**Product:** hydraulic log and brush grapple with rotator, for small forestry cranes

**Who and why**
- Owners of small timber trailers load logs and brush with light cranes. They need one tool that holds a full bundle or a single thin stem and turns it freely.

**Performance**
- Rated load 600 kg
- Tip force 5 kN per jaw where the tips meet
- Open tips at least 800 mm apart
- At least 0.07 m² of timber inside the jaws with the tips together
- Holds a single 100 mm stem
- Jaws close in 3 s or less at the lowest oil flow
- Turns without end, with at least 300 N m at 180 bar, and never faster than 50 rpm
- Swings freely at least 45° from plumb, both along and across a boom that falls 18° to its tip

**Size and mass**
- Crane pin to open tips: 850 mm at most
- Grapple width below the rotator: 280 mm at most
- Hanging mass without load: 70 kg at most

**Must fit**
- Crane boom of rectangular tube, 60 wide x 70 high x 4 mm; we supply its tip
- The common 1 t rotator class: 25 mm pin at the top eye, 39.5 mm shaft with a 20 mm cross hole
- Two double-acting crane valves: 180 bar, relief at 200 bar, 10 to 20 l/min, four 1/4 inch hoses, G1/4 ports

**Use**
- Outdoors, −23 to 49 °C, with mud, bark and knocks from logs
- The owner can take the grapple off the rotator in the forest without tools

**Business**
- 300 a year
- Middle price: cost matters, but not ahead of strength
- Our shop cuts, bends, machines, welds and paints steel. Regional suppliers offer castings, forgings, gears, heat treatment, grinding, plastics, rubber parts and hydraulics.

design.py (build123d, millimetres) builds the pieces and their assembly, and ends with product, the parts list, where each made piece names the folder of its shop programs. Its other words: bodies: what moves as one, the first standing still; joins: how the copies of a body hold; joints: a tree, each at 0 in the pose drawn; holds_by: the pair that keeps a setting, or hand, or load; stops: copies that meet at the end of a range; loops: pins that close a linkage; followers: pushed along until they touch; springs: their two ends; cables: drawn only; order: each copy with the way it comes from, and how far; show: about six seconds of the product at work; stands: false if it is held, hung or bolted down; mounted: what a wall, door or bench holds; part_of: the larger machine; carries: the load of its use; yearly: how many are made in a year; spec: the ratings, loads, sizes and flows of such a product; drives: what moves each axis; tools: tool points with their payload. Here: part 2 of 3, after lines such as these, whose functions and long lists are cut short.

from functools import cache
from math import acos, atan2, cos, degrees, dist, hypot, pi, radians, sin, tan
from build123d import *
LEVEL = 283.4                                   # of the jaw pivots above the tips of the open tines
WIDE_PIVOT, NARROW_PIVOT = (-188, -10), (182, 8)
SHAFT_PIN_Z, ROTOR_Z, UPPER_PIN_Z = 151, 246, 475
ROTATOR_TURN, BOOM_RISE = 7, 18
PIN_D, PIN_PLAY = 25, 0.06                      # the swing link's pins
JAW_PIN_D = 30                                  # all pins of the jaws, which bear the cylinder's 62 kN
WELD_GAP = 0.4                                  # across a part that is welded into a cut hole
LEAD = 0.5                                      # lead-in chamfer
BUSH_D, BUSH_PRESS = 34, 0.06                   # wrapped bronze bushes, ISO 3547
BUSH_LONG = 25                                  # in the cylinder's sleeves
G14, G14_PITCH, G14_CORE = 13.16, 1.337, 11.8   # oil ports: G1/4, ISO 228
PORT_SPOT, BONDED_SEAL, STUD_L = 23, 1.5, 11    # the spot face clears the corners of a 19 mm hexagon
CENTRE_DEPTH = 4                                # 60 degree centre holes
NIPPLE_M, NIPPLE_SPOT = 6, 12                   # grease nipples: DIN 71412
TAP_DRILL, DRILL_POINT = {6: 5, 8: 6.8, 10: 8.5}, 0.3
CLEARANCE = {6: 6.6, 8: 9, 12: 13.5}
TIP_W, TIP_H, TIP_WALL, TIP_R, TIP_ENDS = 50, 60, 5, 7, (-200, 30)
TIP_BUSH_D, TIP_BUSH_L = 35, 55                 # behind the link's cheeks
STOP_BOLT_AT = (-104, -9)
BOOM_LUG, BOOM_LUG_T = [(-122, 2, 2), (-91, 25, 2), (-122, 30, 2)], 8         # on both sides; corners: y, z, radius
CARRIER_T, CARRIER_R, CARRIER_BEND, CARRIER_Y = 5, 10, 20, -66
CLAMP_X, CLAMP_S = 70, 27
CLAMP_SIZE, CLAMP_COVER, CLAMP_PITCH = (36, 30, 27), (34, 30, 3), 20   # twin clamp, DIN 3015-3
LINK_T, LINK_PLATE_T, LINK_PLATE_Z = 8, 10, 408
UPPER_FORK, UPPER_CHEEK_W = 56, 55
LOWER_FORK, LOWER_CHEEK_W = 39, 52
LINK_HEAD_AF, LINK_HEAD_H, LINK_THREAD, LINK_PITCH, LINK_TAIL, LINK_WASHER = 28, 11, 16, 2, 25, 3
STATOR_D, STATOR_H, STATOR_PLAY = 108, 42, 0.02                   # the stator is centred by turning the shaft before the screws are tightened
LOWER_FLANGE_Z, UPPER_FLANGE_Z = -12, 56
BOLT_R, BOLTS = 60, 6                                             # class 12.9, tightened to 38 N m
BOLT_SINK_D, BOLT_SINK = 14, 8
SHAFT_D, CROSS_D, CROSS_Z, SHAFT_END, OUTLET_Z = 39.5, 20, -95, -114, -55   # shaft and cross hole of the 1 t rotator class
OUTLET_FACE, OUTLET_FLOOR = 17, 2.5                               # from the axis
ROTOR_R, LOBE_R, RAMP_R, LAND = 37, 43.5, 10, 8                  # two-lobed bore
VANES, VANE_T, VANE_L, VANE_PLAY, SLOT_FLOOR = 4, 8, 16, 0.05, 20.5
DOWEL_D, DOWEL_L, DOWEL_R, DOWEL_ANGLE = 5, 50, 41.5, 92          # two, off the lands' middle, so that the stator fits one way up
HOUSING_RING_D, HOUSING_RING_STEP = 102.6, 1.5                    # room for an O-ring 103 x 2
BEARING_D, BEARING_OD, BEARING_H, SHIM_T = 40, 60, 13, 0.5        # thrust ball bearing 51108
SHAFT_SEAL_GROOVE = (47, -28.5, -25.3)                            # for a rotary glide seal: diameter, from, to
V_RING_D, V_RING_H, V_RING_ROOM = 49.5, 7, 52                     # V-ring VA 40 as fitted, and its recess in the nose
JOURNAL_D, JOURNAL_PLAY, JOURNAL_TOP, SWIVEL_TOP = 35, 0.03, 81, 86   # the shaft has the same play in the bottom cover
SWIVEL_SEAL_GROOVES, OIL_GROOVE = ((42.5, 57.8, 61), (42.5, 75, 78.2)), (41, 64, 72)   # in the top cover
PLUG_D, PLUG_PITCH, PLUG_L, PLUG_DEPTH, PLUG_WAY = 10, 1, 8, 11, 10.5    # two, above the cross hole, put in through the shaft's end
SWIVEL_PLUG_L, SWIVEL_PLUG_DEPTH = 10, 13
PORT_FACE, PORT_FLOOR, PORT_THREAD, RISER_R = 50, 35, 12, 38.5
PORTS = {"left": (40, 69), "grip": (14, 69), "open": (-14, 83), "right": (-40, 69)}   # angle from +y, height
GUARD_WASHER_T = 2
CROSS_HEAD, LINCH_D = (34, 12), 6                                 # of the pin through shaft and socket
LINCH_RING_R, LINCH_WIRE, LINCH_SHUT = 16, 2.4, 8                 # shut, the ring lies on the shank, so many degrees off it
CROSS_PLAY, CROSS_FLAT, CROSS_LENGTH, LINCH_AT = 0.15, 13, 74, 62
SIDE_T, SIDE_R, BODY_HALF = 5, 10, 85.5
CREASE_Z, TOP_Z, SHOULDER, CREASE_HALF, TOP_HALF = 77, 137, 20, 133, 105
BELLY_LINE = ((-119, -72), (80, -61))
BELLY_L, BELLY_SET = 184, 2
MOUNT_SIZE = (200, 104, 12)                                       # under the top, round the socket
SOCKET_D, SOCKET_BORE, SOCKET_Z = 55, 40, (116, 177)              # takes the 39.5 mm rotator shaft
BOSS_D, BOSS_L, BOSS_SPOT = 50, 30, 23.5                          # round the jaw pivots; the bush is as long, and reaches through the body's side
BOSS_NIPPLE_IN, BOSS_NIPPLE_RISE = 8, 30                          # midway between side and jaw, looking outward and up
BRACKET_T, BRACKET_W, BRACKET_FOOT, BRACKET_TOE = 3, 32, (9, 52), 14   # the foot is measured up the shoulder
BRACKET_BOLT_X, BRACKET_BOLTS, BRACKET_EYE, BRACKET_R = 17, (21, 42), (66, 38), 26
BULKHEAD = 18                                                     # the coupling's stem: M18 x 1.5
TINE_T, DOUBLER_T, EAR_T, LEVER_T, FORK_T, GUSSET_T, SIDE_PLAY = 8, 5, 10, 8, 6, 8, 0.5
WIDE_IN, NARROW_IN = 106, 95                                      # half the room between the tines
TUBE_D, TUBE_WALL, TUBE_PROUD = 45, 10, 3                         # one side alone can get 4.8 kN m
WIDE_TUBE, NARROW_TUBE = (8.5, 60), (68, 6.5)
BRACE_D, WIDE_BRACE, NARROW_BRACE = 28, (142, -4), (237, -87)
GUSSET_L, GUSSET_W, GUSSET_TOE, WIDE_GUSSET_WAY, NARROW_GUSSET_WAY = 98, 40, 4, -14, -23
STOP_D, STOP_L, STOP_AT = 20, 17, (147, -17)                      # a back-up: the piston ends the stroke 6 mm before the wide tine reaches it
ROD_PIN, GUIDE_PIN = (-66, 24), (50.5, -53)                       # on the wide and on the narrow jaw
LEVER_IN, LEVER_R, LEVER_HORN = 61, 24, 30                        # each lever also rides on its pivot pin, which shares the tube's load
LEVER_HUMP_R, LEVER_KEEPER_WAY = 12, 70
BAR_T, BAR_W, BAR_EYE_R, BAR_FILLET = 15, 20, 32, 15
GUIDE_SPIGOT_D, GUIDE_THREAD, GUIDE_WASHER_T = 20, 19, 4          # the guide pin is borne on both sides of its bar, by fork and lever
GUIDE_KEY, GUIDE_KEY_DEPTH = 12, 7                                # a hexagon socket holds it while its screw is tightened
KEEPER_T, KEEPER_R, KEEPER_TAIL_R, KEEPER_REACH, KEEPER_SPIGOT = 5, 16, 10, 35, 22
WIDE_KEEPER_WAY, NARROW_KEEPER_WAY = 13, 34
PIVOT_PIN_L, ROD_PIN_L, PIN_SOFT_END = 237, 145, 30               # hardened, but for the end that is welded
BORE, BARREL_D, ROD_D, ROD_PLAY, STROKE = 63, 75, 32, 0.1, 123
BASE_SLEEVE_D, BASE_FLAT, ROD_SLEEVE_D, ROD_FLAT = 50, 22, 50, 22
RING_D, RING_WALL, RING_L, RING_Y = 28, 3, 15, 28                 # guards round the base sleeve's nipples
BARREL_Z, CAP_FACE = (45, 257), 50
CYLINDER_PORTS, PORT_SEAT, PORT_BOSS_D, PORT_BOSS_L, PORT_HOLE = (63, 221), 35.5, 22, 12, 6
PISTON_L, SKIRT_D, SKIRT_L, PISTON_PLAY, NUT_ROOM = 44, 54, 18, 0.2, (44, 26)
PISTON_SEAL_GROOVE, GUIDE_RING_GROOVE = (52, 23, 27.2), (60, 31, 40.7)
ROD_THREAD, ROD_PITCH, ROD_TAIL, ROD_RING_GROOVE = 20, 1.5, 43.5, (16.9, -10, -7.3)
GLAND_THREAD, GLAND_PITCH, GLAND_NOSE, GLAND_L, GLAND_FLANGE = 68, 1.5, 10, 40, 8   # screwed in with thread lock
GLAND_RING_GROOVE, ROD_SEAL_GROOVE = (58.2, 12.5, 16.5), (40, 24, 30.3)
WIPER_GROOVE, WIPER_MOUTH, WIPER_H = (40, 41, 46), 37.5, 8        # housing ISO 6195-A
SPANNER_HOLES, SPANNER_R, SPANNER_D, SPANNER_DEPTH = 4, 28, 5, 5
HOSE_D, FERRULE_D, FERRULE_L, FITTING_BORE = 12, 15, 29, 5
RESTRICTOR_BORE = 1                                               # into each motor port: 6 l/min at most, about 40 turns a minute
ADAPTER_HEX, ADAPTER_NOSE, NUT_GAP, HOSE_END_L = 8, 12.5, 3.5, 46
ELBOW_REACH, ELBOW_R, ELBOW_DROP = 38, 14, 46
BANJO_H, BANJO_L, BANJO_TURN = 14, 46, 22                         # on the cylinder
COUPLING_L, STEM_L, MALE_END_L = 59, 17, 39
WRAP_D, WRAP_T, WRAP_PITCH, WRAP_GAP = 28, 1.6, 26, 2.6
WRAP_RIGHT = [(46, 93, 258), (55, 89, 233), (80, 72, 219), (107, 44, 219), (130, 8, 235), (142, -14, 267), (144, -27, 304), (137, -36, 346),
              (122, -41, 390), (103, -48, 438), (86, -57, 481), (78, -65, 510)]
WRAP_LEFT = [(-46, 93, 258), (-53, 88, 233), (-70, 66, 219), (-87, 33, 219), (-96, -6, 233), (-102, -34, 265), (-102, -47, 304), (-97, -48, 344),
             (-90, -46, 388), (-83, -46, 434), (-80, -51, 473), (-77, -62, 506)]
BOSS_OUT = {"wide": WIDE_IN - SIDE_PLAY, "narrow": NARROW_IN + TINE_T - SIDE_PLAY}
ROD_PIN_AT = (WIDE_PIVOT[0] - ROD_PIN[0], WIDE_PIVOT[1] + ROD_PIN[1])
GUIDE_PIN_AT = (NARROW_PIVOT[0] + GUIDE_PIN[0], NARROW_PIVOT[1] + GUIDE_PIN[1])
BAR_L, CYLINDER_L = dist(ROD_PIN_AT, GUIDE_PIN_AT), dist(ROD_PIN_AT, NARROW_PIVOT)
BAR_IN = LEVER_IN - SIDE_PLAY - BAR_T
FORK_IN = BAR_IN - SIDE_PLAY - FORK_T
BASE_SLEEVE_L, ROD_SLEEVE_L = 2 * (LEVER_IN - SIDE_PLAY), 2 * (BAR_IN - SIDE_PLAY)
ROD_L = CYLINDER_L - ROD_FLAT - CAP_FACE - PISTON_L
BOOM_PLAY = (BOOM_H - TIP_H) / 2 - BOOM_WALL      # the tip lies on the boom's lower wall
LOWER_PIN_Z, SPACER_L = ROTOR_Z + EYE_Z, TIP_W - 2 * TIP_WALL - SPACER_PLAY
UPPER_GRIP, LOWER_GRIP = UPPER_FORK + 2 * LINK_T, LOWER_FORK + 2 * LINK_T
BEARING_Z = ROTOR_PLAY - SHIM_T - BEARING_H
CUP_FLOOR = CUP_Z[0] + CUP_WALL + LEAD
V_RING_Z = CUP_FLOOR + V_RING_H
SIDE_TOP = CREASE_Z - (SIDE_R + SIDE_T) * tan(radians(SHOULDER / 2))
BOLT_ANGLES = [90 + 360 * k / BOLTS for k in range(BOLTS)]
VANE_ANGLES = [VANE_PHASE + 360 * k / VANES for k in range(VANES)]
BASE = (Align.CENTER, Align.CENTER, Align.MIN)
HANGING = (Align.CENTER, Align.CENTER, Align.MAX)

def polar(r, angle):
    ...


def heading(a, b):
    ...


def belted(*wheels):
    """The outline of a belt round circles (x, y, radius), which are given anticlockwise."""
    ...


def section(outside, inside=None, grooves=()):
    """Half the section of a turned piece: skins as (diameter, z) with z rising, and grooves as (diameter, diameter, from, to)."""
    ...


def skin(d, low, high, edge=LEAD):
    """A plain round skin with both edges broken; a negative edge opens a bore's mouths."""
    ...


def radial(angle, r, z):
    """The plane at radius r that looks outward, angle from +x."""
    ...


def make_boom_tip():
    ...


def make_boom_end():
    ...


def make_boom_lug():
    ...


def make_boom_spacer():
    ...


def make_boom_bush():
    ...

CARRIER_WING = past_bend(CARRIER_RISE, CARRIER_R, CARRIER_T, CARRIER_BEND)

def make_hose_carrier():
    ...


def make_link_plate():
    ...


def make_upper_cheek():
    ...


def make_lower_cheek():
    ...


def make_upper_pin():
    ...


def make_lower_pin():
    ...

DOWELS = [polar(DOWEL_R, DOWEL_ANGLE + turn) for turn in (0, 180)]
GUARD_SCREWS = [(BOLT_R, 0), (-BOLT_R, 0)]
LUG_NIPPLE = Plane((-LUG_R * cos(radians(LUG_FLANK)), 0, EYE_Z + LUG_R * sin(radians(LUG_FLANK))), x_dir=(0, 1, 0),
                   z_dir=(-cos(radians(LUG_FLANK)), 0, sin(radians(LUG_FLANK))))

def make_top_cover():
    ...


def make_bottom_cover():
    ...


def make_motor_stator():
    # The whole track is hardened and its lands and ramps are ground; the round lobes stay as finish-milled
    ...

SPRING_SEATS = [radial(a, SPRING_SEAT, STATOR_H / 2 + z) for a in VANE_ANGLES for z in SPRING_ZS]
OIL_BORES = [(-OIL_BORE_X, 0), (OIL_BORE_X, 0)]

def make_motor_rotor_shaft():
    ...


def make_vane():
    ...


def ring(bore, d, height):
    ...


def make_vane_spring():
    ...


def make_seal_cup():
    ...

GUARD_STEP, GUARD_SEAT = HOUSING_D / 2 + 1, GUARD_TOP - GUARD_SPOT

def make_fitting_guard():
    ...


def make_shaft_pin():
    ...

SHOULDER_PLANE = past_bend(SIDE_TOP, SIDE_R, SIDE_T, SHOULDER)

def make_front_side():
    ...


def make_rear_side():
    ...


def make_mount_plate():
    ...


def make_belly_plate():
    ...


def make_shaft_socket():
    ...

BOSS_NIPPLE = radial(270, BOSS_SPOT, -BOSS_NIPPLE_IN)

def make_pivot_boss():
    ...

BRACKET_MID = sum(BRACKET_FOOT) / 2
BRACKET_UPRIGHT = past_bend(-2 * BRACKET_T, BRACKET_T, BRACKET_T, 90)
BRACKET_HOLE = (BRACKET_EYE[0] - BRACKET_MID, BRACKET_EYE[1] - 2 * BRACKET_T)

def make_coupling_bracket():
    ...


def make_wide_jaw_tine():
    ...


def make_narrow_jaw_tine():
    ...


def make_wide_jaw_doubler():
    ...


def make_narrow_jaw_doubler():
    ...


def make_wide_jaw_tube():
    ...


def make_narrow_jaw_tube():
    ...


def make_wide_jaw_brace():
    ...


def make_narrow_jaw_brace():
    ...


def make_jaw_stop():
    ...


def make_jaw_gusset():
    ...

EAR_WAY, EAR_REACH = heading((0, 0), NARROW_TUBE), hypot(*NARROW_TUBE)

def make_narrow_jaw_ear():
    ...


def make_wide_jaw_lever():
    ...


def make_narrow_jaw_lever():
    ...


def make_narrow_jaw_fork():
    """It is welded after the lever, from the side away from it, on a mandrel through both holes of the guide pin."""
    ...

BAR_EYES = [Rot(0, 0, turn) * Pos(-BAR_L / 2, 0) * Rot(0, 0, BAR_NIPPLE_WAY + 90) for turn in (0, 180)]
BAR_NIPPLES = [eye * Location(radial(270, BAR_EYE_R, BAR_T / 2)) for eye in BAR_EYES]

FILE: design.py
def bar_outline():
    with BuildSketch() as outline:
        Rectangle(BAR_L, BAR_W)
        with Locations((-BAR_L / 2, 0), (BAR_L / 2, 0)):
            Circle(BAR_EYE_R)
        fillet(outline.vertices().filter_by(lambda v: abs(abs(v.Y) - BAR_W / 2) < 0.01), BAR_FILLET)
    return outline.face()


def make_guide_bar():
    with BuildPart() as bar:
        extrude(bar_outline(), BAR_T, dir=(0, 0, 1))
        with Locations((-BAR_L / 2, 0), (BAR_L / 2, 0)):
            Hole(BUSH_D / 2)
        with Locations(*BAR_NIPPLES):
            Cylinder(NIPPLE_M / 2, BAR_EYE_R - BUSH_D / 4, align=HANGING, mode=Mode.SUBTRACT)
    return bar.part


def make_pin_keeper():
    with BuildPart() as keeper:
        extrude(belted((0, 0, KEEPER_R), (KEEPER_REACH, 0, KEEPER_TAIL_R)), KEEPER_T, dir=(0, 0, 1))
        Hole((KEEPER_SPIGOT + WELD_GAP) / 2)
        with Locations((KEEPER_REACH, 0)):
            Hole(CLEARANCE[8] / 2)
    return keeper.part


def long_pin_skin(length, proud):
    """z = 0 is the shoulder under the keeper, which is welded on the spigot."""
    d, end = JAW_PIN_D - PIN_PLAY, KEEPER_T - length
    return [(d - 3, end), (d, end + 3), (d, 0), (KEEPER_SPIGOT, 0), (KEEPER_SPIGOT, KEEPER_T + proud - 1), (KEEPER_SPIGOT - 2, KEEPER_T + proud)]


PIVOT_PIN_SKIN, ROD_PIN_SKIN = long_pin_skin(PIVOT_PIN_L, 1.5), long_pin_skin(ROD_PIN_L, 0)


def jaw_pin(outside):
    with BuildPart() as pin:
        revolve(section(outside), Axis.Z)
        with Locations(Pos(0, 0, outside[-1][1]), Pos(0, 0, outside[0][1]) * Rot(180, 0, 0)):
            Cone(0, CENTRE_DEPTH * tan(pi / 6), CENTRE_DEPTH, align=HANGING, mode=Mode.SUBTRACT)
    return pin.part


def make_pivot_pin():
    return jaw_pin(PIVOT_PIN_SKIN)


def make_rod_pin():
    return jaw_pin(ROD_PIN_SKIN)


GUIDE_SHANK, GUIDE_END = FORK_IN - LEVER_IN, LEVER_T - LEAD
GUIDE_PIN_SKIN = [(JAW_PIN_D - 1, GUIDE_SHANK), (JAW_PIN_D - PIN_PLAY, GUIDE_SHANK + LEAD), (JAW_PIN_D - PIN_PLAY, -LEAD), (JAW_PIN_D - 1, 0),
                  (GUIDE_SPIGOT_D - PIN_PLAY, 0), (GUIDE_SPIGOT_D - PIN_PLAY, GUIDE_END - 1), (GUIDE_SPIGOT_D - 2, GUIDE_END)]


def make_guide_pin():
    with BuildPart() as pin:
        revolve(section(GUIDE_PIN_SKIN), Axis.Z)
        with Locations((0, 0, GUIDE_END)):
            Hole(10 / 2, GUIDE_THREAD)                                                       # M10
        Hole(TAP_DRILL[10] / 2)
        with BuildSketch(Plane.XY.offset(GUIDE_SHANK)):
            RegularPolygon(GUIDE_KEY / 2, 6, major_radius=False)
        extrude(amount=GUIDE_KEY_DEPTH, mode=Mode.SUBTRACT)
    return pin.part


# ================================================================ Cylinder
def sleeve_skins(d, length):
    return skin(d, -length / 2, length / 2, 1), skin(BUSH_D, -length / 2, length / 2, -LEAD)


BASE_SLEEVE, ROD_SLEEVE = sleeve_skins(BASE_SLEEVE_D, BASE_SLEEVE_L), sleeve_skins(ROD_SLEEVE_D, ROD_SLEEVE_L)
BASE_NIPPLES = [radial(90, BASE_FLAT, z) for z in (-RING_Y, RING_Y)]
ROD_NIPPLE = radial(180, ROD_SLEEVE_D / 2, 0)


def make_base_sleeve():
    with BuildPart() as sleeve:
        revolve(section(*BASE_SLEEVE), Axis.Z)
        with Locations(radial(0, BASE_FLAT, 0)):                                            # seat of the cap's neck
            Cylinder((ROD_D + WELD_GAP) / 2, BASE_FLAT, align=BASE, mode=Mode.SUBTRACT)
        with Locations(*BASE_NIPPLES):
            Cylinder((RING_D + WELD_GAP) / 2, BASE_FLAT, align=BASE, mode=Mode.SUBTRACT)
            Hole(NIPPLE_M / 2, BASE_FLAT - BUSH_D / 4)
    return sleeve.part


def make_rod_sleeve():
    with BuildPart() as sleeve:
        revolve(section(*ROD_SLEEVE), Axis.Z)
        with Locations(radial(0, ROD_FLAT, 0)):                                             # seat of the rod's end
            Cylinder((ROD_D + WELD_GAP) / 2, ROD_FLAT, align=BASE, mode=Mode.SUBTRACT)
        with Locations(ROD_NIPPLE):
            Hole(NIPPLE_M / 2, ROD_SLEEVE_D / 2 - BUSH_D / 4)
    return sleeve.part


def make_nipple_guard():
    return ring(RING_D - 2 * RING_WALL, RING_D, RING_L)


CAP_SKIN = [(ROD_D, BASE_FLAT), (ROD_D, BASE_FLAT + 8), (BORE, BARREL_Z[0] - 7), (BARREL_D, BARREL_Z[0] - 7), (BARREL_D, BARREL_Z[0] - 3), (BARREL_D - 6, BARREL_Z[0]),
            (BORE - PISTON_PLAY, BARREL_Z[0]), (BORE - PISTON_PLAY, CAP_FACE - 1), (BORE - 2, CAP_FACE)]


def make_cylinder_cap():
    with BuildPart() as cap:
        revolve(section(CAP_SKIN), Axis.Z)
    return cap.part


GLAND_CORE, BARREL_THREAD = GLAND_THREAD - GLAND_PITCH, 16
BARREL = ([(BARREL_D - 6, BARREL_Z[0]), (BARREL_D, BARREL_Z[0] + 3), (BARREL_D, BARREL_Z[1] - LEAD), (BARREL_D - 1, BARREL_Z[1])],
          [(BORE, BARREL_Z[0]), (BORE, BARREL_Z[1] - BARREL_THREAD - 6), (GLAND_CORE, BARREL_Z[1] - BARREL_THREAD - 3), (GLAND_CORE, BARREL_Z[1] - BARREL_THREAD),
           (GLAND_THREAD, BARREL_Z[1] - BARREL_THREAD), (GLAND_THREAD, BARREL_Z[1])])
BARREL_PORTS = [radial(90, PORT_SEAT, z) for z in CYLINDER_PORTS]


def make_cylinder_barrel():
    with BuildPart() as barrel:
        revolve(section(*BARREL), Axis.Z)
        with Locations(*BARREL_PORTS):
            Cylinder((PORT_BOSS_D + WELD_GAP) / 2, PORT_BOSS_L, align=BASE, mode=Mode.SUBTRACT)
            Hole(PORT_HOLE / 2, PORT_BOSS_L)
    return barrel.part


PORT_BOSS_SKIN = skin(PORT_BOSS_D, 0, PORT_BOSS_L)


def make_port_boss():
    with BuildPart() as boss:
        revolve(section(PORT_BOSS_SKIN), Axis.Z)
        Hole(G14 / 2)
    return boss.part


ROD_SPIGOT_D, ROD_SPIGOT_L = ROD_THREAD - 0.04, PISTON_L - NUT_ROOM[1] - 1
ROD_SKIN = [(ROD_THREAD - 3, -ROD_TAIL), (ROD_SPIGOT_D, 1.5 - ROD_TAIL), (ROD_SPIGOT_D, 0), (ROD_D - 2, 0), (ROD_D - ROD_PLAY, 3), (ROD_D - ROD_PLAY, ROD_L - 1), (ROD_D - 2, ROD_L)]
ROD_RELIEF = (ROD_THREAD - 2.3, -ROD_SPIGOT_L - 3, -ROD_SPIGOT_L)


def make_piston_rod():
    with BuildPart() as rod:
        revolve(section(ROD_SKIN, grooves=[(ROD_THREAD, *ROD_RING_GROOVE), (ROD_THREAD, *ROD_RELIEF)]), Axis.Z)
    return rod.part


PISTON = ([(SKIRT_D - 1, 0), (SKIRT_D, LEAD), (SKIRT_D, SKIRT_L), (BORE - 2, SKIRT_L), (BORE - PISTON_PLAY, SKIRT_L + 1), (BORE - PISTON_PLAY, PISTON_L - 1), (BORE - 2, PISTON_L)],
          [(NUT_ROOM[0] + 1, 0), (NUT_ROOM[0], LEAD), (NUT_ROOM[0], NUT_ROOM[1]), (ROD_THREAD, NUT_ROOM[1]), (ROD_THREAD, PISTON_L - 1.5), (ROD_THREAD + 1.5, PISTON_L)])


def make_piston():
    with BuildPart() as piston:
        revolve(section(*PISTON, [(BORE, *PISTON_SEAL_GROOVE), (BORE, *GUIDE_RING_GROOVE)]), Axis.Z)
    return piston.part


GLAND_TOP, GLAND_THREAD_FROM = GLAND_L + GLAND_FLANGE, GLAND_L - BARREL_THREAD + 2
GLAND = ([(SKIRT_D - 1, 0), (SKIRT_D, LEAD), (SKIRT_D, GLAND_NOSE), (BORE - 1, GLAND_NOSE), (BORE - ROD_PLAY, GLAND_NOSE + LEAD), (BORE - ROD_PLAY, GLAND_THREAD_FROM),
          (GLAND_THREAD - 2, GLAND_THREAD_FROM), (GLAND_THREAD, GLAND_THREAD_FROM + 1), (GLAND_THREAD, GLAND_L), (BARREL_D, GLAND_L), (BARREL_D, GLAND_TOP - 1), (BARREL_D - 2, GLAND_TOP)],
         [(ROD_D + 1, 0), (ROD_D, LEAD), (ROD_D, WIPER_GROOVE[2]), (WIPER_MOUTH, WIPER_GROOVE[2]), (WIPER_MOUTH, GLAND_TOP - LEAD), (WIPER_MOUTH + 1, GLAND_TOP)])
GLAND_RELIEF = (GLAND_THREAD - 2.3, GLAND_L - 3, GLAND_L)


def make_gland():
    with BuildPart() as gland:
        revolve(section(*GLAND, [(BORE, *GLAND_RING_GROOVE), (GLAND_THREAD, *GLAND_RELIEF), (ROD_D, *ROD_SEAL_GROOVE), (ROD_D, *WIPER_GROOVE)]), Axis.Z)
        with Locations((0, 0, GLAND_TOP)):
            with PolarLocations(SPANNER_R, SPANNER_HOLES):
                Hole(SPANNER_D / 2, SPANNER_DEPTH)
    return gland.part


# ================================================================ Bought parts
def hexagon(af, low, high):
    """A hexagon with its corners turned off at both ends."""
    corner = af / cos(pi / 6)
    drop = (corner - af + 0.4) / 2 * tan(pi / 6)
    with BuildPart() as part:
        revolve(section([(af - 0.2, low), (corner + 0.2, low + drop), (corner + 0.2, high - drop), (af - 0.2, high)]), Axis.Z)
        with BuildSketch(Plane.XY.offset(low)):
            RegularPolygon(af / 2, 6, major_radius=False)
        extrude(amount=high - low, mode=Mode.INTERSECT)
    return part.part


def shank(d, length):
    return [(d - 1.2, -length), (d, 0.6 - length), (d, 0)]


def socket_screw(d, length, head, key):
    """head: its skin from z = 0 upward."""
    with BuildPart() as screw:
        revolve(section(shank(d, length) + head), Axis.Z)
        with BuildSketch(Plane.XY.offset(head[-1][1])):
            RegularPolygon(key / 2, 6, major_radius=False)
        extrude(amount=-0.55 * d if head[-1][1] > 0.6 * d else -0.35 * d, mode=Mode.SUBTRACT)
    return screw.part


def make_cap_screw(length):
    return socket_screw(8, length, [(13, 0), (13, 7.2), (11.6, 8)], 6)


def make_button_screw(d, length):
    dome = [(1.75, 0), (1.75, 0.09), (1.59, 0.22), (1.22, 0.42), (0.77, 0.55)]                # in diameters
    return socket_screw(d, length, [(across * d, z * d) for across, z in dome], {8: 5, 10: 6}[d])


def make_oil_plug():
    return socket_screw(PLUG_D, PLUG_L - 0.5, [(PLUG_D - 1, 0.5)], 5)


def make_swivel_plug():
    return socket_screw(G14, SWIVEL_PLUG_L - 0.5, [(G14 - 1, 0.5)], 7)


def make_hex_bolt(d, length):
    af, high = {6: (10, 4), 8: (13, 5.3), 12: (18, 7.5)}[d]
    with BuildPart() as bolt:
        add(hexagon(af, 0, high))
        revolve(section(shank(d, length)), Axis.Z)
    return bolt.part


def make_lock_nut(d):
    af, high, top = {6: (10, 5.2, 7), 8: (13, 6.8, 9.2), 12: (18, 10.8, 14.4), 16: (24, 14.8, 19.6), 20: (30, 18, 24)}[d]
    with BuildPart() as nut:
        add(hexagon(af, 0, high))
        revolve(section([(0.94 * af, high), (0.8 * af, top)]), Axis.Z)
        Hole(d / 2)
    return nut.part


def make_link_washer():
    return ring(17, 30, LINK_WASHER)


def make_guide_washer():
    return ring(10.5, 28, GUIDE_WASHER_T)


def make_guard_washer():
    return ring(8.2, 12.7, GUARD_WASHER_T)


def make_shim():
    """It also shuts the lower ends of the vane slots."""
    return ring(BEARING_D + 0.1, BEARING_OD - 0.2, SHIM_T)


def make_bonded_seal():
    return ring(14, 18.7, BONDED_SEAL)


def make_piston_seal():
    """Drawn a little into groove and bore."""
    return ring(PISTON_SEAL_GROOVE[0] - 0.8, BORE + 0.8, 3.6)


def make_rotary_seal(d, groove):
    """Glide ring and energiser as one, drawn a little into shaft and groove"""
    with BuildPart() as seal:
        revolve(section(skin(groove[0] + 0.6, -1.5, 1.5), skin(d - 0.6, -1.5, 1.5, -LEAD)), Axis.Z)
    return seal.part


def make_guide_ring():
    return ring(GUIDE_RING_GROOVE[0], BORE - 0.06, 9.5)


def make_dowel():
    with BuildPart() as dowel:
        revolve(section(skin(DOWEL_D, 0, DOWEL_L)), Axis.Z)
    return dowel.part


def make_o_ring(bore, cord):
    with BuildPart() as o_ring:
        Torus((bore + cord) / 2, cord / 2)
    return o_ring.part


def make_lip_seal(bore, d, height):
    """A U-ring, open toward -z, whose lips are drawn a little into rod and groove."""
    with BuildPart() as seal:
        mid, lip = (bore + d) / 2, (d - bore) / 3
        revolve(section([(d + 0.8, 0), (d, height / 2), (d, height)], [(bore - 0.8, 0), (bore + 0.1, height / 2), (bore + 0.1, height)],
                        [(mid - lip / 2, mid + lip / 2, 0, height / 2)]), Axis.Z)
    return seal.part


def make_wiper():
    """Its lip stands out of the gland, and is drawn a little into the rod."""
    d, low, high = WIPER_GROOVE
    with BuildPart() as seal:
        revolve(section([(d + 0.6, low), (d + 0.6, high), (WIPER_MOUTH - LEAD, high), (ROD_D + 1, low + WIPER_H)],
                        [(ROD_D + 2, low), (ROD_D + 2, high - 1), (ROD_D - 0.9, low + WIPER_H)]), Axis.Z)
    return seal.part


def make_v_ring():
    """Body and lip are drawn a little into shaft and cover."""
    with BuildPart() as seal:
        revolve(section([(V_RING_D, CUP_FLOOR), (V_RING_D, CUP_FLOOR + 3.5), (SHAFT_D + 3, CUP_FLOOR + 5), (V_RING_D, V_RING_Z - 0.6), (V_RING_D - 1, V_RING_Z + 0.3)],
                        [(SHAFT_D - 1, CUP_FLOOR), (SHAFT_D - 1, CUP_FLOOR + 5.5), (V_RING_D - 3, V_RING_Z + 0.3)]), Axis.Z)
    return seal.part


def make_bush(length, hole_z=None):
    with BuildPart() as bush:
        revolve(section(skin(BUSH_D + BUSH_PRESS, 0, length), skin(JAW_PIN_D, 0, length, -0.3)), Axis.Z)
        with Locations(radial(270, BUSH_D / 2 + 1, hole_z or length / 2)):                  # grease hole
            Cylinder(2, BUSH_D / 4, align=HANGING, mode=Mode.SUBTRACT)
    return bush.part


def make_boss_bush():
    """Its grease hole is drilled through the nipple's seat, once it is pressed in"""
    return make_bush(BOSS_L, BOSS_L - BOSS_NIPPLE_IN)


def make_bearing_seat():
    """Housing washer and balls of the thrust bearing; the row of balls is drawn as one ring"""
    with BuildPart() as bearing:
        revolve(section(skin(BEARING_OD, 0, 3.5, 0.6), [(BEARING_D + 2, 0), (BEARING_D + 2, 3.5)]), Axis.Z)
        revolve(section([(BEARING_OD - 2, 5.8), (BEARING_OD - 2, 7.2)], [(BEARING_D + 2, 5.8), (BEARING_D + 2, 7.2)]), Axis.Z)
        with Locations((0, 0, BEARING_H / 2 - 0.25)):
            Torus((BEARING_D + BEARING_OD) / 4, 3.25)
    return bearing.part


def make_bearing_washer():
    with BuildPart() as washer:
        revolve(section(skin(BEARING_OD, 9.5, BEARING_H, 0.6), skin(BEARING_D, 9.5, BEARING_H, -0.6)), Axis.Z)
    return washer.part


def make_nipple():
    with BuildPart() as nipple:
        add(hexagon(7, 0, 3))
        revolve(section([(NIPPLE_M - 1, -4), (NIPPLE_M, -3.5), (NIPPLE_M, 0), (4.5, 3), (4.2, 5), (6.4, 6.8), (6.4, 7.6), (3.5, 9.5)]), Axis.Z)
    return nipple.part


def make_linch_pin():
    """Its sprung ring is hinged in the head, and is drawn snapped shut round the end of the shaft pin."""
    with BuildPart() as pin:
        revolve(section(shank(LINCH_D, 34) + [(9, 0), (9, 8), (7, 9)]), Axis.Z)
        with Locations(Pos(0, 0, 4.5) * Rot(0, 90 - LINCH_SHUT, 0) * Pos(LINCH_RING_R, 0, 0)):
            Torus(LINCH_RING_R, LINCH_WIRE / 2)
    return pin.part


PORT_STUD = shank(G14, STUD_L)


def make_adapter(bore=FITTING_BORE):
    with BuildPart() as adapter:
        add(hexagon(19, 0, ADAPTER_HEX))
        revolve(section(PORT_STUD + [(G14, ADAPTER_HEX + ADAPTER_NOSE)]), Axis.Z)
        Hole(bore / 2)
    return adapter.part


def ferrule(end):
    """The crimped sleeve, whose mouth lies at z = end."""
    with BuildPart() as sleeve:
        revolve(section([(FERRULE_D - 4, end - FERRULE_L), (FERRULE_D, end - FERRULE_L + 2), (FERRULE_D, end)],
                        [(FITTING_BORE, end - FERRULE_L), (FITTING_BORE, end - 6), (HOSE_D + 0.2, end - 6), (HOSE_D + 0.2, end)]), Axis.Z)
    return sleeve.part


SWIVEL_THREAD = ADAPTER_NOSE - NUT_GAP


def swivel_nut(neck):
    with BuildPart() as nut:
        add(hexagon(17, 0, 13))
        Cylinder(4.5, neck, align=BASE)
        Cylinder(G14 / 2, SWIVEL_THREAD, align=BASE, mode=Mode.SUBTRACT)
        Hole(FITTING_BORE / 2)
    return nut.part


def make_hose_end():
    with BuildPart() as end:
        add([swivel_nut(HOSE_END_L - FERRULE_L), ferrule(HOSE_END_L)])
    return end.part


def make_elbow_end():
    with BuildPart() as end:
        add(swivel_nut(ELBOW_REACH - ELBOW_R))
        with BuildLine(Plane.YZ):
            turn = JernArc((0, ELBOW_REACH - ELBOW_R), (0, 1), ELBOW_R, 90)
            Line(turn @ 1, (FERRULE_L - ELBOW_DROP, ELBOW_REACH))
        with BuildSketch(Plane.XY.offset(ELBOW_REACH - ELBOW_R)):
            Circle(4)
            Circle(FITTING_BORE / 2, mode=Mode.SUBTRACT)
        sweep()
        add(Pos(0, 0, ELBOW_REACH) * Rot(90, 0, 0) * ferrule(ELBOW_DROP))
    return end.part


def make_male_end():
    with BuildPart() as end:
        add([hexagon(19, 0, 7), ferrule(MALE_END_L)])
        revolve(section(PORT_STUD + [(9, 0), (9, MALE_END_L - FERRULE_L)]), Axis.Z)
        Hole(FITTING_BORE / 2)
    return end.part


def make_banjo_end():
    with BuildPart() as end:
        revolve(section([(17, 0), (21, 3), (21, BANJO_H - 3), (17, BANJO_H)]), Axis.Z)
        with Locations(radial(0, 0, BANJO_H / 2)):
            Cylinder(4.5, BANJO_L - FERRULE_L, align=BASE)
            add(ferrule(BANJO_L))
            Cylinder(FITTING_BORE / 2, BANJO_L, align=BASE, mode=Mode.SUBTRACT)
        revolve(section([(13.3, 0), (13.3, 3), (16.5, 4), (16.5, BANJO_H - 4), (13.3, BANJO_H - 3), (13.3, BANJO_H)]), Axis.Z, mode=Mode.SUBTRACT)
    return end.part


BANJO_BOLT_L = BANJO_H + 2 * BONDED_SEAL + 9


def make_banjo_bolt():
    with BuildPart() as bolt:
        add(hexagon(19, 0, 6))
        revolve(section(shank(G14, BANJO_BOLT_L)), Axis.Z)
        with Locations((0, 0, -5)):
            Cylinder(3, BANJO_BOLT_L, align=HANGING, mode=Mode.SUBTRACT)
        with Locations(radial(0, 0, -BONDED_SEAL - BANJO_H / 2)):
            Hole(FITTING_BORE / 2)
    return bolt.part


COUPLING_HALVES = [(29, 8), (29, 12), (27.6, 12.5), (29, 13), (29, 15), (27.6, 15.5), (29, 16), (29, 22), (24, 24), (24, 37), (17, 38), (17, 41)]


def joined_coupling(halves):
    """Socket and plug, joined; z = 0 bears on the bracket."""
    with BuildPart() as coupling:
        revolve(section([(BULKHEAD - 1, -STEM_L), (BULKHEAD, LEAD - STEM_L), (BULKHEAD, 0), (25, 0), (25, 7), *halves]), Axis.Z)
        add(hexagon(21, 40, COUPLING_L))
        Hole(3)
        with Locations(Pos(0, 0, COUPLING_L), Pos(0, 0, -STEM_L) * Rot(180, 0, 0)):
            Cylinder(G14 / 2, PORT_THREAD, align=HANGING, mode=Mode.SUBTRACT)
    return coupling.part


def make_quick_coupling():
    return joined_coupling(COUPLING_HALVES)


def make_reversed_coupling():
    """Its plug is fixed and its socket loose, so that the two jaw lines can't be swapped."""
    return joined_coupling([(d, 49 - z) for d, z in COUPLING_HALVES[::-1]])


def make_bulkhead_nut():
    with BuildPart() as nut:
        add(hexagon(24, 0, 9))
        Hole(BULKHEAD / 2)
    return nut.part

def make_hose_clamp():
    # Both halves as one, and without the few tenths by which they pinch the hoses
    with BuildPart() as clamp:
        Box(*CLAMP_SIZE, align=BASE)
        fillet(clamp.edges().filter_by(Axis.Z), 2)
        with Locations(*[Pos(x, 0, CLAMP_SIZE[2] / 2) * Rot(90, 0, 0) for x in (-CLAMP_PITCH / 2, CLAMP_PITCH / 2)]):
            Hole((HOSE_D + 0.2) / 2)
        Hole(CLEARANCE[6] / 2)
    return clamp.part


def make_clamp_cover():
    with BuildPart() as cover:
        Box(*CLAMP_COVER, align=BASE)
        Hole(CLEARANCE[6] / 2)
    return cover.part


def wrap_frames(points, steps):
    """Planes along the middle of a hose pair, evenly spaced and free of twist."""
    line = Edge.make_spline(points)
    planes, across = [], Vector(1, -0.4 if points[0][0] > 0 else 0.4, 0)
    for k in range(steps + 1):
        way = line.tangent_at(k / steps)
        across = (across - way * across.dot(way)).normalized()
        planes.append(Plane(line.position_at(k / steps), x_dir=across, z_dir=way))
    return planes


def spiral_wrap(points):
    """A band wound round the hoses: four helical edges and the faces between them."""
    per_turn = 10
    steps = round(Edge.make_spline(points).length / WRAP_PITCH * per_turn)
    planes, wide = wrap_frames(points, steps), round(per_turn * (1 - WRAP_GAP / WRAP_PITCH))
    count = steps + 1 - wide
    rims = [Edge.make_spline([planes[k + ahead].from_local_coords(polar(r, 360 * k / per_turn)) for k in range(count)], parameters=list(range(count)))
            for ahead, r in ((0, WRAP_D / 2), (wide, WRAP_D / 2), (wide, WRAP_D / 2 - WRAP_T), (0, WRAP_D / 2 - WRAP_T))]
    faces = [Face.make_surface_from_curves(a, b) for a, b in zip(rims, rims[1:] + rims[:1])]
    faces += [Face.make_surface_from_curves(Edge.make_line(rims[0] @ t, rims[1] @ t), Edge.make_line(rims[3] @ t, rims[2] @ t)) for t in (0, 1)]
    return Solid(Shell(faces)).fix()


def make_right_wrap():
    return spiral_wrap(WRAP_RIGHT)


def make_left_wrap():
    return spiral_wrap(WRAP_LEFT)


# ================================================================ Places
FLIP = Rot(180, 0, 0)
HALF_TURN = Rot(0, 0, 180)
BODY = Pos(0, 0, LEVEL)
UPRIGHT = BODY * Rot(90, 0, 0)                  # x along the body, y up, z toward the front
HEAD = BODY * Rot(0, 0, ROTATOR_TURN)           # what hangs from the crane without turning
BOOM = HEAD * Pos(0, 0, UPPER_PIN_Z) * Rot(-BOOM_RISE, 0, 0)
CARRIER = BOOM * Pos(0, CARRIER_Y, 0) * Rot(90, 0, 0)
CLAMPS = [CARRIER * CARRIER_WING * Pos(x, CLAMP_S, CARRIER_T) for x in (-CLAMP_X, CLAMP_X)]
UPPER = HEAD * Pos(0, 0, UPPER_PIN_Z) * Rot(0, 90, 0) * Rot(0, 0, 90)
LOWER = HEAD * Pos(0, 0, LOWER_PIN_Z) * Rot(90, 0, 0)
LINK_SEATS = [UPPER * FLIP * Pos(0, 0, UPPER_GRIP / 2), LOWER * Pos(0, 0, LOWER_GRIP / 2) * Rot(0, 0, 30)]
STATOR = HEAD * Pos(0, 0, ROTOR_Z)
ROTOR = BODY * Pos(0, 0, ROTOR_Z)
VANE_PLACES = [ROTOR * Rot(0, 0, a) * Pos(LOBE_R - VANE_L / 2, 0, STATOR_H / 2) for a in VANE_ANGLES]
SPRING_PLACES = [ROTOR * Location(seat) for seat in SPRING_SEATS]
WIDE = UPRIGHT * Pos(*WIDE_PIVOT) * Rot(0, 180, 0)
NARROW = UPRIGHT * Pos(*NARROW_PIVOT)
BARS = UPRIGHT * Pos(*ROD_PIN_AT) * Rot(0, 0, heading(ROD_PIN_AT, GUIDE_PIN_AT)) * Pos(BAR_L / 2, 0)
BASE_EYE = NARROW * Rot(0, 0, heading(NARROW_PIVOT, ROD_PIN_AT)) * FLIP      # x along the cylinder, y up
CYLINDER = BASE_EYE * Rot(0, 90, 0)                                         # z along the cylinder, y up
ROD_EYE = BASE_EYE * Pos(CYLINDER_L, 0) * Rot(0, 180, 0)
PISTON_PLACE, GLAND_PLACE = CYLINDER * Pos(0, 0, CAP_FACE), CYLINDER * Pos(0, 0, BARREL_Z[1] - GLAND_L)
ROD_PLACE = PISTON_PLACE * Pos(0, 0, PISTON_L)
SIDES = [BODY * turn * Pos(0, BODY_HALF, 0) * Rot(90, 0, 0) for turn in (HALF_TURN, Rot(0, 0, 0))]
BRACKETS = [side * SHOULDER_PLANE * Pos(0, BRACKET_MID - CREASE_Z + SIDE_TOP) * Rot(0, 0, 90) * FLIP for side in SIDES]
BRACKET_SEATS = [bracket * Pos(s - BRACKET_MID, -BRACKET_BOLT_X) for bracket in BRACKETS for s in BRACKET_BOLTS]
# The loose halves face the hoses from the shaft, which stay with the rotator
COUPLINGS = [bracket * BRACKET_UPRIGHT * Pos(*BRACKET_HOLE) * Rot(0, 0, SHOULDER) * FLIP for bracket in BRACKETS]
BELLY = BODY * Pos((BELLY_LINE[0][0] + BELLY_LINE[1][0]) / 2, 0, (BELLY_LINE[0][1] + BELLY_LINE[1][1]) / 2) * Rot(0, -heading(*BELLY_LINE), 0) * Pos(0, 0, BELLY_SET)
BOSSES = [UPRIGHT * Pos(*pivot) * Rot(0, 0, hand * (90 + BOSS_NIPPLE_RISE)) * turn * Pos(0, 0, BOSS_OUT[jaw])
          for jaw, pivot, hand in (("wide", WIDE_PIVOT, -1), ("narrow", NARROW_PIVOT, 1)) for turn in (Rot(0, 0, 0), Rot(0, 180, 0))]
KEEPERS = [WIDE * Rot(0, 0, WIDE_KEEPER_WAY) * FLIP * Pos(0, 0, WIDE_IN + TINE_T), NARROW * Rot(0, 0, NARROW_KEEPER_WAY) * Pos(0, 0, NARROW_IN + TINE_T + EAR_T),
           WIDE * Pos(*ROD_PIN) * Rot(0, 0, LEVER_KEEPER_WAY) * Pos(0, 0, LEVER_IN + LEVER_T)]
GUIDE_PINS = [NARROW * Pos(*GUIDE_PIN) * turn * Pos(0, 0, LEVER_IN) for turn in (Rot(0, 0, 0), FLIP)]
CROSS_PIN = BODY * Pos(SOCKET_D / 2, 0, SHAFT_PIN_Z) * Rot(0, -90, 0)
LINCH_PIN = CROSS_PIN * Location(radial(270, CROSS_D / 2, LINCH_AT)) * Rot(0, 0, 90)
# The seats of the eight adapters: top cover, shaft, couplings
SEATS = ([STATOR * Location(radial(90 + angle, PORT_FACE, z)) for angle, z in PORTS.values()]
         + [ROTOR * Location(radial(angle, OUTLET_FACE, OUTLET_Z)) for angle in (0, 180)] + [place * Pos(0, 0, COUPLING_L) for place in COUPLINGS])
NUT_PLACES = [seat * Pos(0, 0, BONDED_SEAL + ADAPTER_HEX + NUT_GAP) for seat in SEATS]
ELBOWS = [place * Rot(0, 0, lean) for place, lean in zip(NUT_PLACES, (-25, 10, -8, 22))]
STEM_SEATS = [place * FLIP * Pos(0, 0, STEM_L) for place in COUPLINGS]
PORT_TOPS = [CYLINDER * Location(port) * Pos(0, 0, PORT_BOSS_L) for port in BARREL_PORTS]
BANJOS = [top * Pos(0, 0, BONDED_SEAL) * Rot(0, 0, way - BANJO_TURN) for top, way in zip(PORT_TOPS, (90, 270))]


def pair(frame, inside, t):
    """The two places of a plate that lies inside from the middle on either hand."""
    return [frame * Pos(0, 0, inside), frame * Pos(0, 0, -inside - t)]


def gussets(frame, tube, way, inside):
    return [frame * Pos(*tube) * Rot(0, 0, way) * turn * Pos(TUBE_D / 2, 0, inside) * Rot(-90, 0, 0) for turn in (Rot(0, 0, 0), FLIP)]


def middle(groove):
    return Pos(0, 0, (groove[1] + groove[2]) / 2)


BAR_PLACES = pair(BARS, BAR_IN, BAR_T)
NIPPLES = ([BOOM * Rot(0, 90, 0) * Rot(0, 0, 90) * Location(radial(0, TIP_BUSH_D / 2, 0)), STATOR * Location(LUG_NIPPLE)] + [boss * Location(BOSS_NIPPLE) for boss in BOSSES]
           + [BASE_EYE * Location(seat) for seat in BASE_NIPPLES] + [ROD_EYE * Location(ROD_NIPPLE)] + [bar * seat for bar in BAR_PLACES for seat in BAR_NIPPLES])
LONG_BUSHES = pair(BASE_EYE, BASE_SLEEVE_L / 2 - BUSH_LONG, BUSH_LONG) + pair(ROD_EYE, ROD_SLEEVE_L / 2 - BUSH_LONG, BUSH_LONG)

if __name__ == "__main__":
    upper_cheek, lower_cheek, vane, spring = make_upper_cheek(), make_lower_cheek(), make_vane(), make_vane_spring()
    boss, bracket, gusset, stop, bar = make_pivot_boss(), make_coupling_bracket(), make_jaw_gusset(), make_jaw_stop(), make_guide_bar()
    wide_tine, wide_doubler, wide_lever = make_wide_jaw_tine(), make_wide_jaw_doubler(), make_wide_jaw_lever()
    narrow_tine, narrow_doubler, narrow_lever, ear = make_narrow_jaw_tine(), make_narrow_jaw_doubler(), make_narrow_jaw_lever(), make_narrow_jaw_ear()
    keeper, pivot_pin, guide_pin, port_boss, nipple_guard = make_pin_keeper(), make_pivot_pin(), make_guide_pin(), make_port_boss(), make_nipple_guard()
    link_nut, small_nut, housing_screw, guard_screw = make_lock_nut(16), make_lock_nut(8), make_cap_screw(55), make_cap_screw(30)
    clamp, clamp_bolt, bracket_bolt, keeper_screw, guide_screw = make_hose_clamp(), make_hex_bolt(6, 45), make_hex_bolt(8, 20), make_button_screw(8, 12), make_button_screw(10, 20)
    guide_washer, guard_washer, long_bush, short_bush, nipple = make_guide_washer(), make_guard_washer(), make_bush(BUSH_LONG), make_bush(BAR_T), make_nipple()
    housing_ring, swivel_seal, bonded_seal, oil_plug = make_o_ring(103, 2), make_rotary_seal(JOURNAL_D, SWIVEL_SEAL_GROOVES[0]), make_bonded_seal(), make_oil_plug()
    adapter, hose_end, elbow_end, male_end, banjo_end, banjo_bolt = make_adapter(), make_hose_end(), make_elbow_end(), make_male_end(), make_banjo_end(), make_banjo_bolt()
    coupling, bulkhead_nut, link_washer, restrictor = make_quick_coupling(), make_bulkhead_nut(), make_link_washer(), make_adapter(RESTRICTOR_BORE)
    clamp_cover, clamp_nut, dowel, boom_lug, fork, boss_bush = make_clamp_cover(), make_lock_nut(6), make_dowel(), make_boom_lug(), make_narrow_jaw_fork(), make_boss_bush()
    assembly = Compound(children=[
        BOOM * make_boom_tip(),  # Boom tip-1
        BOOM * Pos(0, 0, BOOM_PLAY) * make_boom_end(),  # Boom end-1
        BOOM * Rot(0, 90, 0) * Rot(0, 0, 90) * make_boom_bush(),  # Boom bush-1
        BOOM * Pos(-SPACER_L / 2, *STOP_BOLT_AT) * Rot(0, 90, 0) * make_boom_spacer(),  # Boom spacer-1
        *[place * boom_lug for place in pair(BOOM * Location(Plane.YZ), TIP_W / 2, BOOM_LUG_T)],  # Boom lug
        CARRIER * make_hose_carrier(),  # Hose carrier-1
        BOOM * Pos(TIP_W / 2, *STOP_BOLT_AT) * Rot(0, 90, 0) * make_hex_bolt(12, 70),  # Boom stop bolt-1
        BOOM * Pos(-TIP_W / 2, *STOP_BOLT_AT) * Rot(0, -90, 0) * make_lock_nut(12),  # Boom stop nut-1
        *[place * clamp for place in CLAMPS],  # Hose clamp
        *[place * Pos(0, 0, CLAMP_SIZE[2]) * clamp_cover for place in CLAMPS],  # Clamp cover
        *[place * Pos(0, 0, CLAMP_SIZE[2] + CLAMP_COVER[2]) * clamp_bolt for place in CLAMPS],  # Clamp bolt
        *[place * FLIP * Pos(0, 0, CARRIER_T) * clamp_nut for place in CLAMPS],  # Clamp nut
        HEAD * Pos(0, 0, LINK_PLATE_Z) * make_link_plate(),  # Link plate-1
        *[place * upper_cheek for place in pair(UPPER, UPPER_FORK / 2, LINK_T)],  # Upper cheek
        *[place * lower_cheek for place in pair(LOWER * HALF_TURN, LOWER_FORK / 2, LINK_T)],  # Lower cheek
        UPPER * FLIP * Pos(0, 0, -UPPER_GRIP / 2) * make_upper_pin(),  # Upper pin-1
        LOWER * Pos(0, 0, -LOWER_GRIP / 2) * make_lower_pin(),  # Lower pin-1
        *[seat * link_washer for seat in LINK_SEATS],  # Link washer
        *[seat * Pos(0, 0, LINK_WASHER) * link_nut for seat in LINK_SEATS],  # Link nut
        STATOR * make_top_cover(),  # Top cover-1
        STATOR * make_motor_stator(),  # Motor stator-1
        STATOR * make_bottom_cover(),  # Bottom cover-1
        STATOR * make_fitting_guard(),  # Fitting guard-1
        *[STATOR * Pos(*polar(BOLT_R, a), LOWER_FLANGE_Z + BOLT_SINK) * FLIP * housing_screw for a in BOLT_ANGLES],  # Housing screw
        *[STATOR * Pos(*at, GUARD_SEAT) * guard_washer for at in GUARD_SCREWS],  # Guard washer
        *[STATOR * Pos(*at, GUARD_SEAT + GUARD_WASHER_T) * guard_screw for at in GUARD_SCREWS],  # Guard screw
        *[STATOR * Pos(*at, (STATOR_H - DOWEL_L) / 2) * dowel for at in DOWELS],  # Dowel
        *[STATOR * Pos(0, 0, z) * housing_ring for z in (HOUSING_RING_STEP / 2, STATOR_H - HOUSING_RING_STEP / 2)],  # Housing O-ring
        STATOR * middle(SHAFT_SEAL_GROOVE) * make_rotary_seal(SHAFT_D, SHAFT_SEAL_GROOVE),  # Shaft seal-1
        STATOR * Pos(0, 0, BEARING_Z) * make_bearing_seat(),  # Thrust bearing-1
        ROTOR * Pos(0, 0, BEARING_Z) * make_bearing_washer(),  # Thrust bearing washer-1
        ROTOR * Pos(0, 0, BEARING_Z + BEARING_H) * make_shim(),  # Shim-1
        ROTOR * make_motor_rotor_shaft(),  # Motor rotor shaft-1
        *[place * vane for place in VANE_PLACES],  # Vane
        *[place * spring for place in SPRING_PLACES],  # Vane spring
        *[STATOR * middle(groove) * swivel_seal for groove in SWIVEL_SEAL_GROOVES],  # Swivel seal
        ROTOR * Pos(*OIL_BORES[1], JOURNAL_TOP - 1) * make_swivel_plug(),  # Swivel plug-1
        *[ROTOR * Pos(*at, CROSS_Z + CROSS_D / 2 + 1) * FLIP * oil_plug for at in OIL_BORES],  # Oil plug
        ROTOR * make_v_ring(),  # V-ring-1
        ROTOR * make_seal_cup(),  # Seal cup-1
        CROSS_PIN * make_shaft_pin(),  # Shaft pin-1
        LINCH_PIN * make_linch_pin(),  # Linch pin-1
        SIDES[0] * make_front_side(),  # Front side-1
        SIDES[1] * make_rear_side(),  # Rear side-1
        BODY * Pos(0, 0, TOP_Z - SIDE_T - MOUNT_SIZE[2]) * make_mount_plate(),  # Mount plate-1
        BELLY * make_belly_plate(),  # Belly plate-1
        BODY * Pos(0, 0, SHAFT_PIN_Z) * make_shaft_socket(),  # Shaft socket-1
        *[place * boss for place in BOSSES],  # Pivot boss
        *[place * bracket for place in BRACKETS],  # Coupling bracket
        *[seat * Pos(0, 0, BRACKET_T) * bracket_bolt for seat in BRACKET_SEATS],  # Bracket bolt
        *[seat * FLIP * Pos(0, 0, SIDE_T) * small_nut for seat in BRACKET_SEATS],  # Bracket nut
        *[place * wide_tine for place in pair(WIDE, WIDE_IN, TINE_T)],  # Wide jaw tine
        *[place * wide_doubler for place in pair(WIDE, WIDE_IN + TINE_T, DOUBLER_T)],  # Wide jaw doubler
        WIDE * Pos(*WIDE_TUBE) * make_wide_jaw_tube(),  # Wide jaw tube-1
        WIDE * Pos(*WIDE_BRACE) * make_wide_jaw_brace(),  # Wide jaw brace-1
        *[place * wide_lever for place in pair(WIDE, LEVER_IN, LEVER_T)],  # Wide jaw lever
        *[place * narrow_tine for place in pair(NARROW, NARROW_IN, TINE_T)],  # Narrow jaw tine
        *[place * narrow_doubler for place in pair(NARROW, NARROW_IN - DOUBLER_T, DOUBLER_T)],  # Narrow jaw doubler
        NARROW * Pos(*NARROW_TUBE) * make_narrow_jaw_tube(),  # Narrow jaw tube-1
        NARROW * Pos(*NARROW_BRACE) * make_narrow_jaw_brace(),  # Narrow jaw brace-1
        *[place * narrow_lever for place in pair(NARROW, LEVER_IN, LEVER_T)],  # Narrow jaw lever
        *[place * fork for place in pair(NARROW, FORK_IN, FORK_T)],  # Narrow jaw fork
        *[place * ear for place in pair(NARROW * Rot(0, 0, EAR_WAY), NARROW_IN + TINE_T, EAR_T)],  # Narrow jaw ear
        *[place * stop for place in pair(NARROW * Pos(*STOP_AT), NARROW_IN + TINE_T, STOP_L)],  # Jaw stop
        *[place * gusset for place in gussets(WIDE, WIDE_TUBE, WIDE_GUSSET_WAY, WIDE_IN) + gussets(NARROW, NARROW_TUBE, NARROW_GUSSET_WAY, NARROW_IN)],  # Jaw gusset
        *[place * keeper for place in KEEPERS],  # Pin keeper
        *[place * pivot_pin for place in KEEPERS[:2]],  # Pivot pin
        KEEPERS[2] * make_rod_pin(),  # Rod pin-1
        *[place * Pos(KEEPER_REACH, 0, KEEPER_T) * keeper_screw for place in KEEPERS],  # Keeper screw with thread lock
        *[place * bar for place in BAR_PLACES],  # Guide bar
        *[place * guide_pin for place in GUIDE_PINS],  # Guide pin
        *[place * Pos(0, 0, LEVER_T) * guide_washer for place in GUIDE_PINS],  # Guide washer
        *[place * Pos(0, 0, LEVER_T + GUIDE_WASHER_T) * guide_screw for place in GUIDE_PINS],  # Guide screw with thread lock
        *[place * Pos(0, 0, -BOSS_L) * boss_bush for place in BOSSES],  # Boss bush
        *[place * long_bush for place in LONG_BUSHES],  # Long bush
        *[place * eye * short_bush for place in BAR_PLACES for eye in BAR_EYES],  # Short bush
        *[place * nipple for place in NIPPLES],  # Grease nipple
        BASE_EYE * make_base_sleeve(),  # Base sleeve-1
        *[BASE_EYE * Location(seat) * nipple_guard for seat in BASE_NIPPLES],  # Nipple guard
        CYLINDER * make_cylinder_cap(),  # Cylinder cap-1
        CYLINDER * make_cylinder_barrel(),  # Cylinder barrel-1
        *[CYLINDER * Location(port) * port_boss for port in BARREL_PORTS],  # Port boss
        GLAND_PLACE * make_gland(),  # Gland-1
        GLAND_PLACE * middle(GLAND_RING_GROOVE) * make_o_ring(57.5, 3),  # Gland O-ring-1
        GLAND_PLACE * Pos(0, 0, ROD_SEAL_GROOVE[1] + 0.6) * make_lip_seal(ROD_D, ROD_SEAL_GROOVE[0], 5.7),  # Rod seal-1
        GLAND_PLACE * make_wiper(),  # Wiper-1
        ROD_PLACE * make_piston_rod(),  # Piston rod-1
        ROD_EYE * make_rod_sleeve(),  # Rod sleeve-1
        PISTON_PLACE * make_piston(),  # Piston-1
        PISTON_PLACE * Pos(0, 0, NUT_ROOM[1]) * FLIP * make_lock_nut(20),  # Piston nut-1
        PISTON_PLACE * Pos(0, 0, PISTON_SEAL_GROOVE[1] + 0.3) * make_piston_seal(),  # Piston seal-1
        PISTON_PLACE * Pos(0, 0, GUIDE_RING_GROOVE[1] + 0.1) * make_guide_ring(),  # Guide ring-1
        ROD_PLACE * middle(ROD_RING_GROOVE) * make_o_ring(16.5, 2),  # Piston O-ring-1
        *[place * bonded_seal for place in SEATS + STEM_SEATS + PORT_TOPS + [banjo * Pos(0, 0, BANJO_H) for banjo in BANJOS]],  # Bonded seal
        *[seat * Pos(0, 0, BONDED_SEAL) * restrictor for seat in (SEATS[0], SEATS[3])],  # Restrictor adapter
        *[seat * Pos(0, 0, BONDED_SEAL) * adapter for seat in SEATS[1:3] + SEATS[4:]],  # Adapter
        *[place * elbow_end for place in ELBOWS],  # Elbow hose end
        *[place * hose_end for place in NUT_PLACES[4:]],  # Hose end
        *[seat * Pos(0, 0, BONDED_SEAL) * male_end for seat in STEM_SEATS],  # Male hose end
        COUPLINGS[0] * coupling,  # Quick coupling-1
        COUPLINGS[1] * make_reversed_coupling(),  # Reversed coupling-1
        *[place * FLIP * Pos(0, 0, BRACKET_T) * bulkhead_nut for place in COUPLINGS],  # Bulkhead nut
        *[place * banjo_end for place in BANJOS],  # Banjo hose end
        *[place * Pos(0, 0, BANJO_H + BONDED_SEAL) * banjo_bolt for place in BANJOS],  # Banjo bolt
        HEAD * make_right_wrap(),  # Right spiral wrap-1
        HEAD * make_left_wrap(),  # Left spiral wrap-1
    ])


# ================================================================ The product
S355, S690, WEAR, ALLOY, IRON = "structural steel S355", "structural steel S690QL", "wear steel 450 HB", "alloy steel 42CrMo4", "ductile iron"
BLACK, GREY, RED, ZINC = "#15171c paint", "#33373f paint", "#9c1f24 paint", "zinc steel"


def at(place, point=(0, 0, 0)):
    return [round(v, 3) for v in (place * Pos(*point)).position]


def way(place, vector=(0, 0, 1)):
    return [round(v, 6) for v in (place * Pos(*vector)).position - place.position]


def thread(male, d, pitch, start, end, place=Location()):
    return {"male": male, "d": d, "pitch": pitch, "from": at(place, (0, 0, start)), "to": at(place, (0, 0, end))}


def made(name, material, finish, *threads):
    return {name: {"folder": name.lower().replace(" ", "_"), "material": material, "finish": finish, **({"threads": list(threads)} if threads else {})}}


def bought(name, what, material, finish, grams, *threads, **more):
    return {name: {"bought": what, "material": material, "finish": finish, "grams": grams, **({"threads": list(threads)} if threads else {}), **more}}


def copies(name, *numbers):
    return [f"{name}-{n}" for n in numbers or (1,)]


def upto(name, last, first=1):
    return copies(name, *range(first, last + 1))


def put(names, source=None, travel=None, **more):
    return {"put": [names] if isinstance(names, str) else names, **({"from": source, "travel": travel} if source else {}), **more}


def each(name, places, travel, first=1, vector=(0, 0, 1)):
    """One step for each copy, which comes in along its own axis."""
    return [put(f"{name}-{first + k}", way(place, vector), travel) for k, place in enumerate(places)]


def seal(name):
    """A seal that is stretched or folded into its groove."""
    return put(name, in_place="opened")


def nipples(first, last):
    return each("Grease nipple", NIPPLES[first - 1:last], 12, first)


def adapters(first, last):
    return each("Bonded seal", SEATS[first - 1:last], 15, first) + [put(ADAPTERS[k], way(SEATS[k]), 20) for k in range(first - 1, last)]


def point(body, place, z):
    return [body, at(place, (0, 0, z)), way(place)]


def against(cable_point):
    return [cable_point[0], cable_point[1], [-v for v in cable_point[2]]]


def via(body, *points):
    return [[body, at(BODY, p)] for p in points]


def feed_hose(elbow, wrap, hand, clamp):
    """From an elbow through the spiral wrap to the clamp on the boom, where the crane's own lines begin."""
    lanes = [["housing", at(HEAD * Location(plane), (hand * HOSE_D / 2, 0, 0)), way(HEAD * Location(plane))] for plane in wrap_frames(wrap, 15)]
    hole = clamp * Pos(hand * CLAMP_PITCH / 2, 0, CLAMP_SIZE[2] / 2) * Rot(-90, 0, 0)
    start = elbow * Pos(0, 0, ELBOW_REACH) * Rot(90, 0, 0)
    return [point("housing", start, ELBOW_DROP - 5), *lanes[1:], point("crane", hole, -CLAMP_SIZE[1] / 2), point("crane", hole, CLAMP_SIZE[1])]


UP, DOWN, FRONT, REAR, RIGHT = [0, 0, 1], [0, 0, -1], [0, -1, 0], [0, 1, 0], [1, 0, 0]
OUT, BACK = way(CYLINDER), way(CYLINDER, (0, 0, -1))
ACROSS, ALONG = way(HEAD, (1, 0, 0)), way(HEAD, (0, 1, 0))
HEAD_LEFT, HEAD_FRONT = way(HEAD, (-1, 0, 0)), way(HEAD, (0, -1, 0))
STUD = thread(True, G14, G14_PITCH, 0, -STUD_L)
NOSE = thread(True, G14, G14_PITCH, ADAPTER_HEX + ADAPTER_NOSE, ADAPTER_HEX + 2)
ADAPTERS = ["Restrictor adapter-1", *upto("Adapter", 2), "Restrictor adapter-2", *upto("Adapter", 6, 3)]
UNION = thread(False, G14, G14_PITCH, 0, SWIVEL_THREAD)
COUPLING_THREADS = [thread(True, BULKHEAD, 1.5, 0, -STEM_L), thread(False, G14, G14_PITCH, COUPLING_L, COUPLING_L - PORT_THREAD),
                    thread(False, G14, G14_PITCH, -STEM_L, PORT_THREAD - STEM_L)]
BANJO_MOUTHS = [banjo * Location(radial(0, 0, BANJO_H / 2)) for banjo in BANJOS]
MALE_ENDS = [seat * Pos(0, 0, BONDED_SEAL) for seat in STEM_SEATS]
PISTON_FORCE = pi / 4 * BORE ** 2 / 10                          # newtons for each bar
MOTOR_TORQUE = 0.91 * (LOBE_R ** 2 - ROTOR_R ** 2) * STATOR_H / 10000   # newton metres for each bar, less friction
PRESSURE, RELIEF, LOAD_KG, TIP_FORCE = 180, 200, 600, 5000
TINES = upto("Wide jaw tine", 2) + upto("Narrow jaw tine", 2)

product = {
    "name": "Hydraulic log and brush grapple with rotator",
    "yearly": 300,
    "part_of": "forestry crane",
    "stands": False,
    "mounted": ["Boom end-1"],
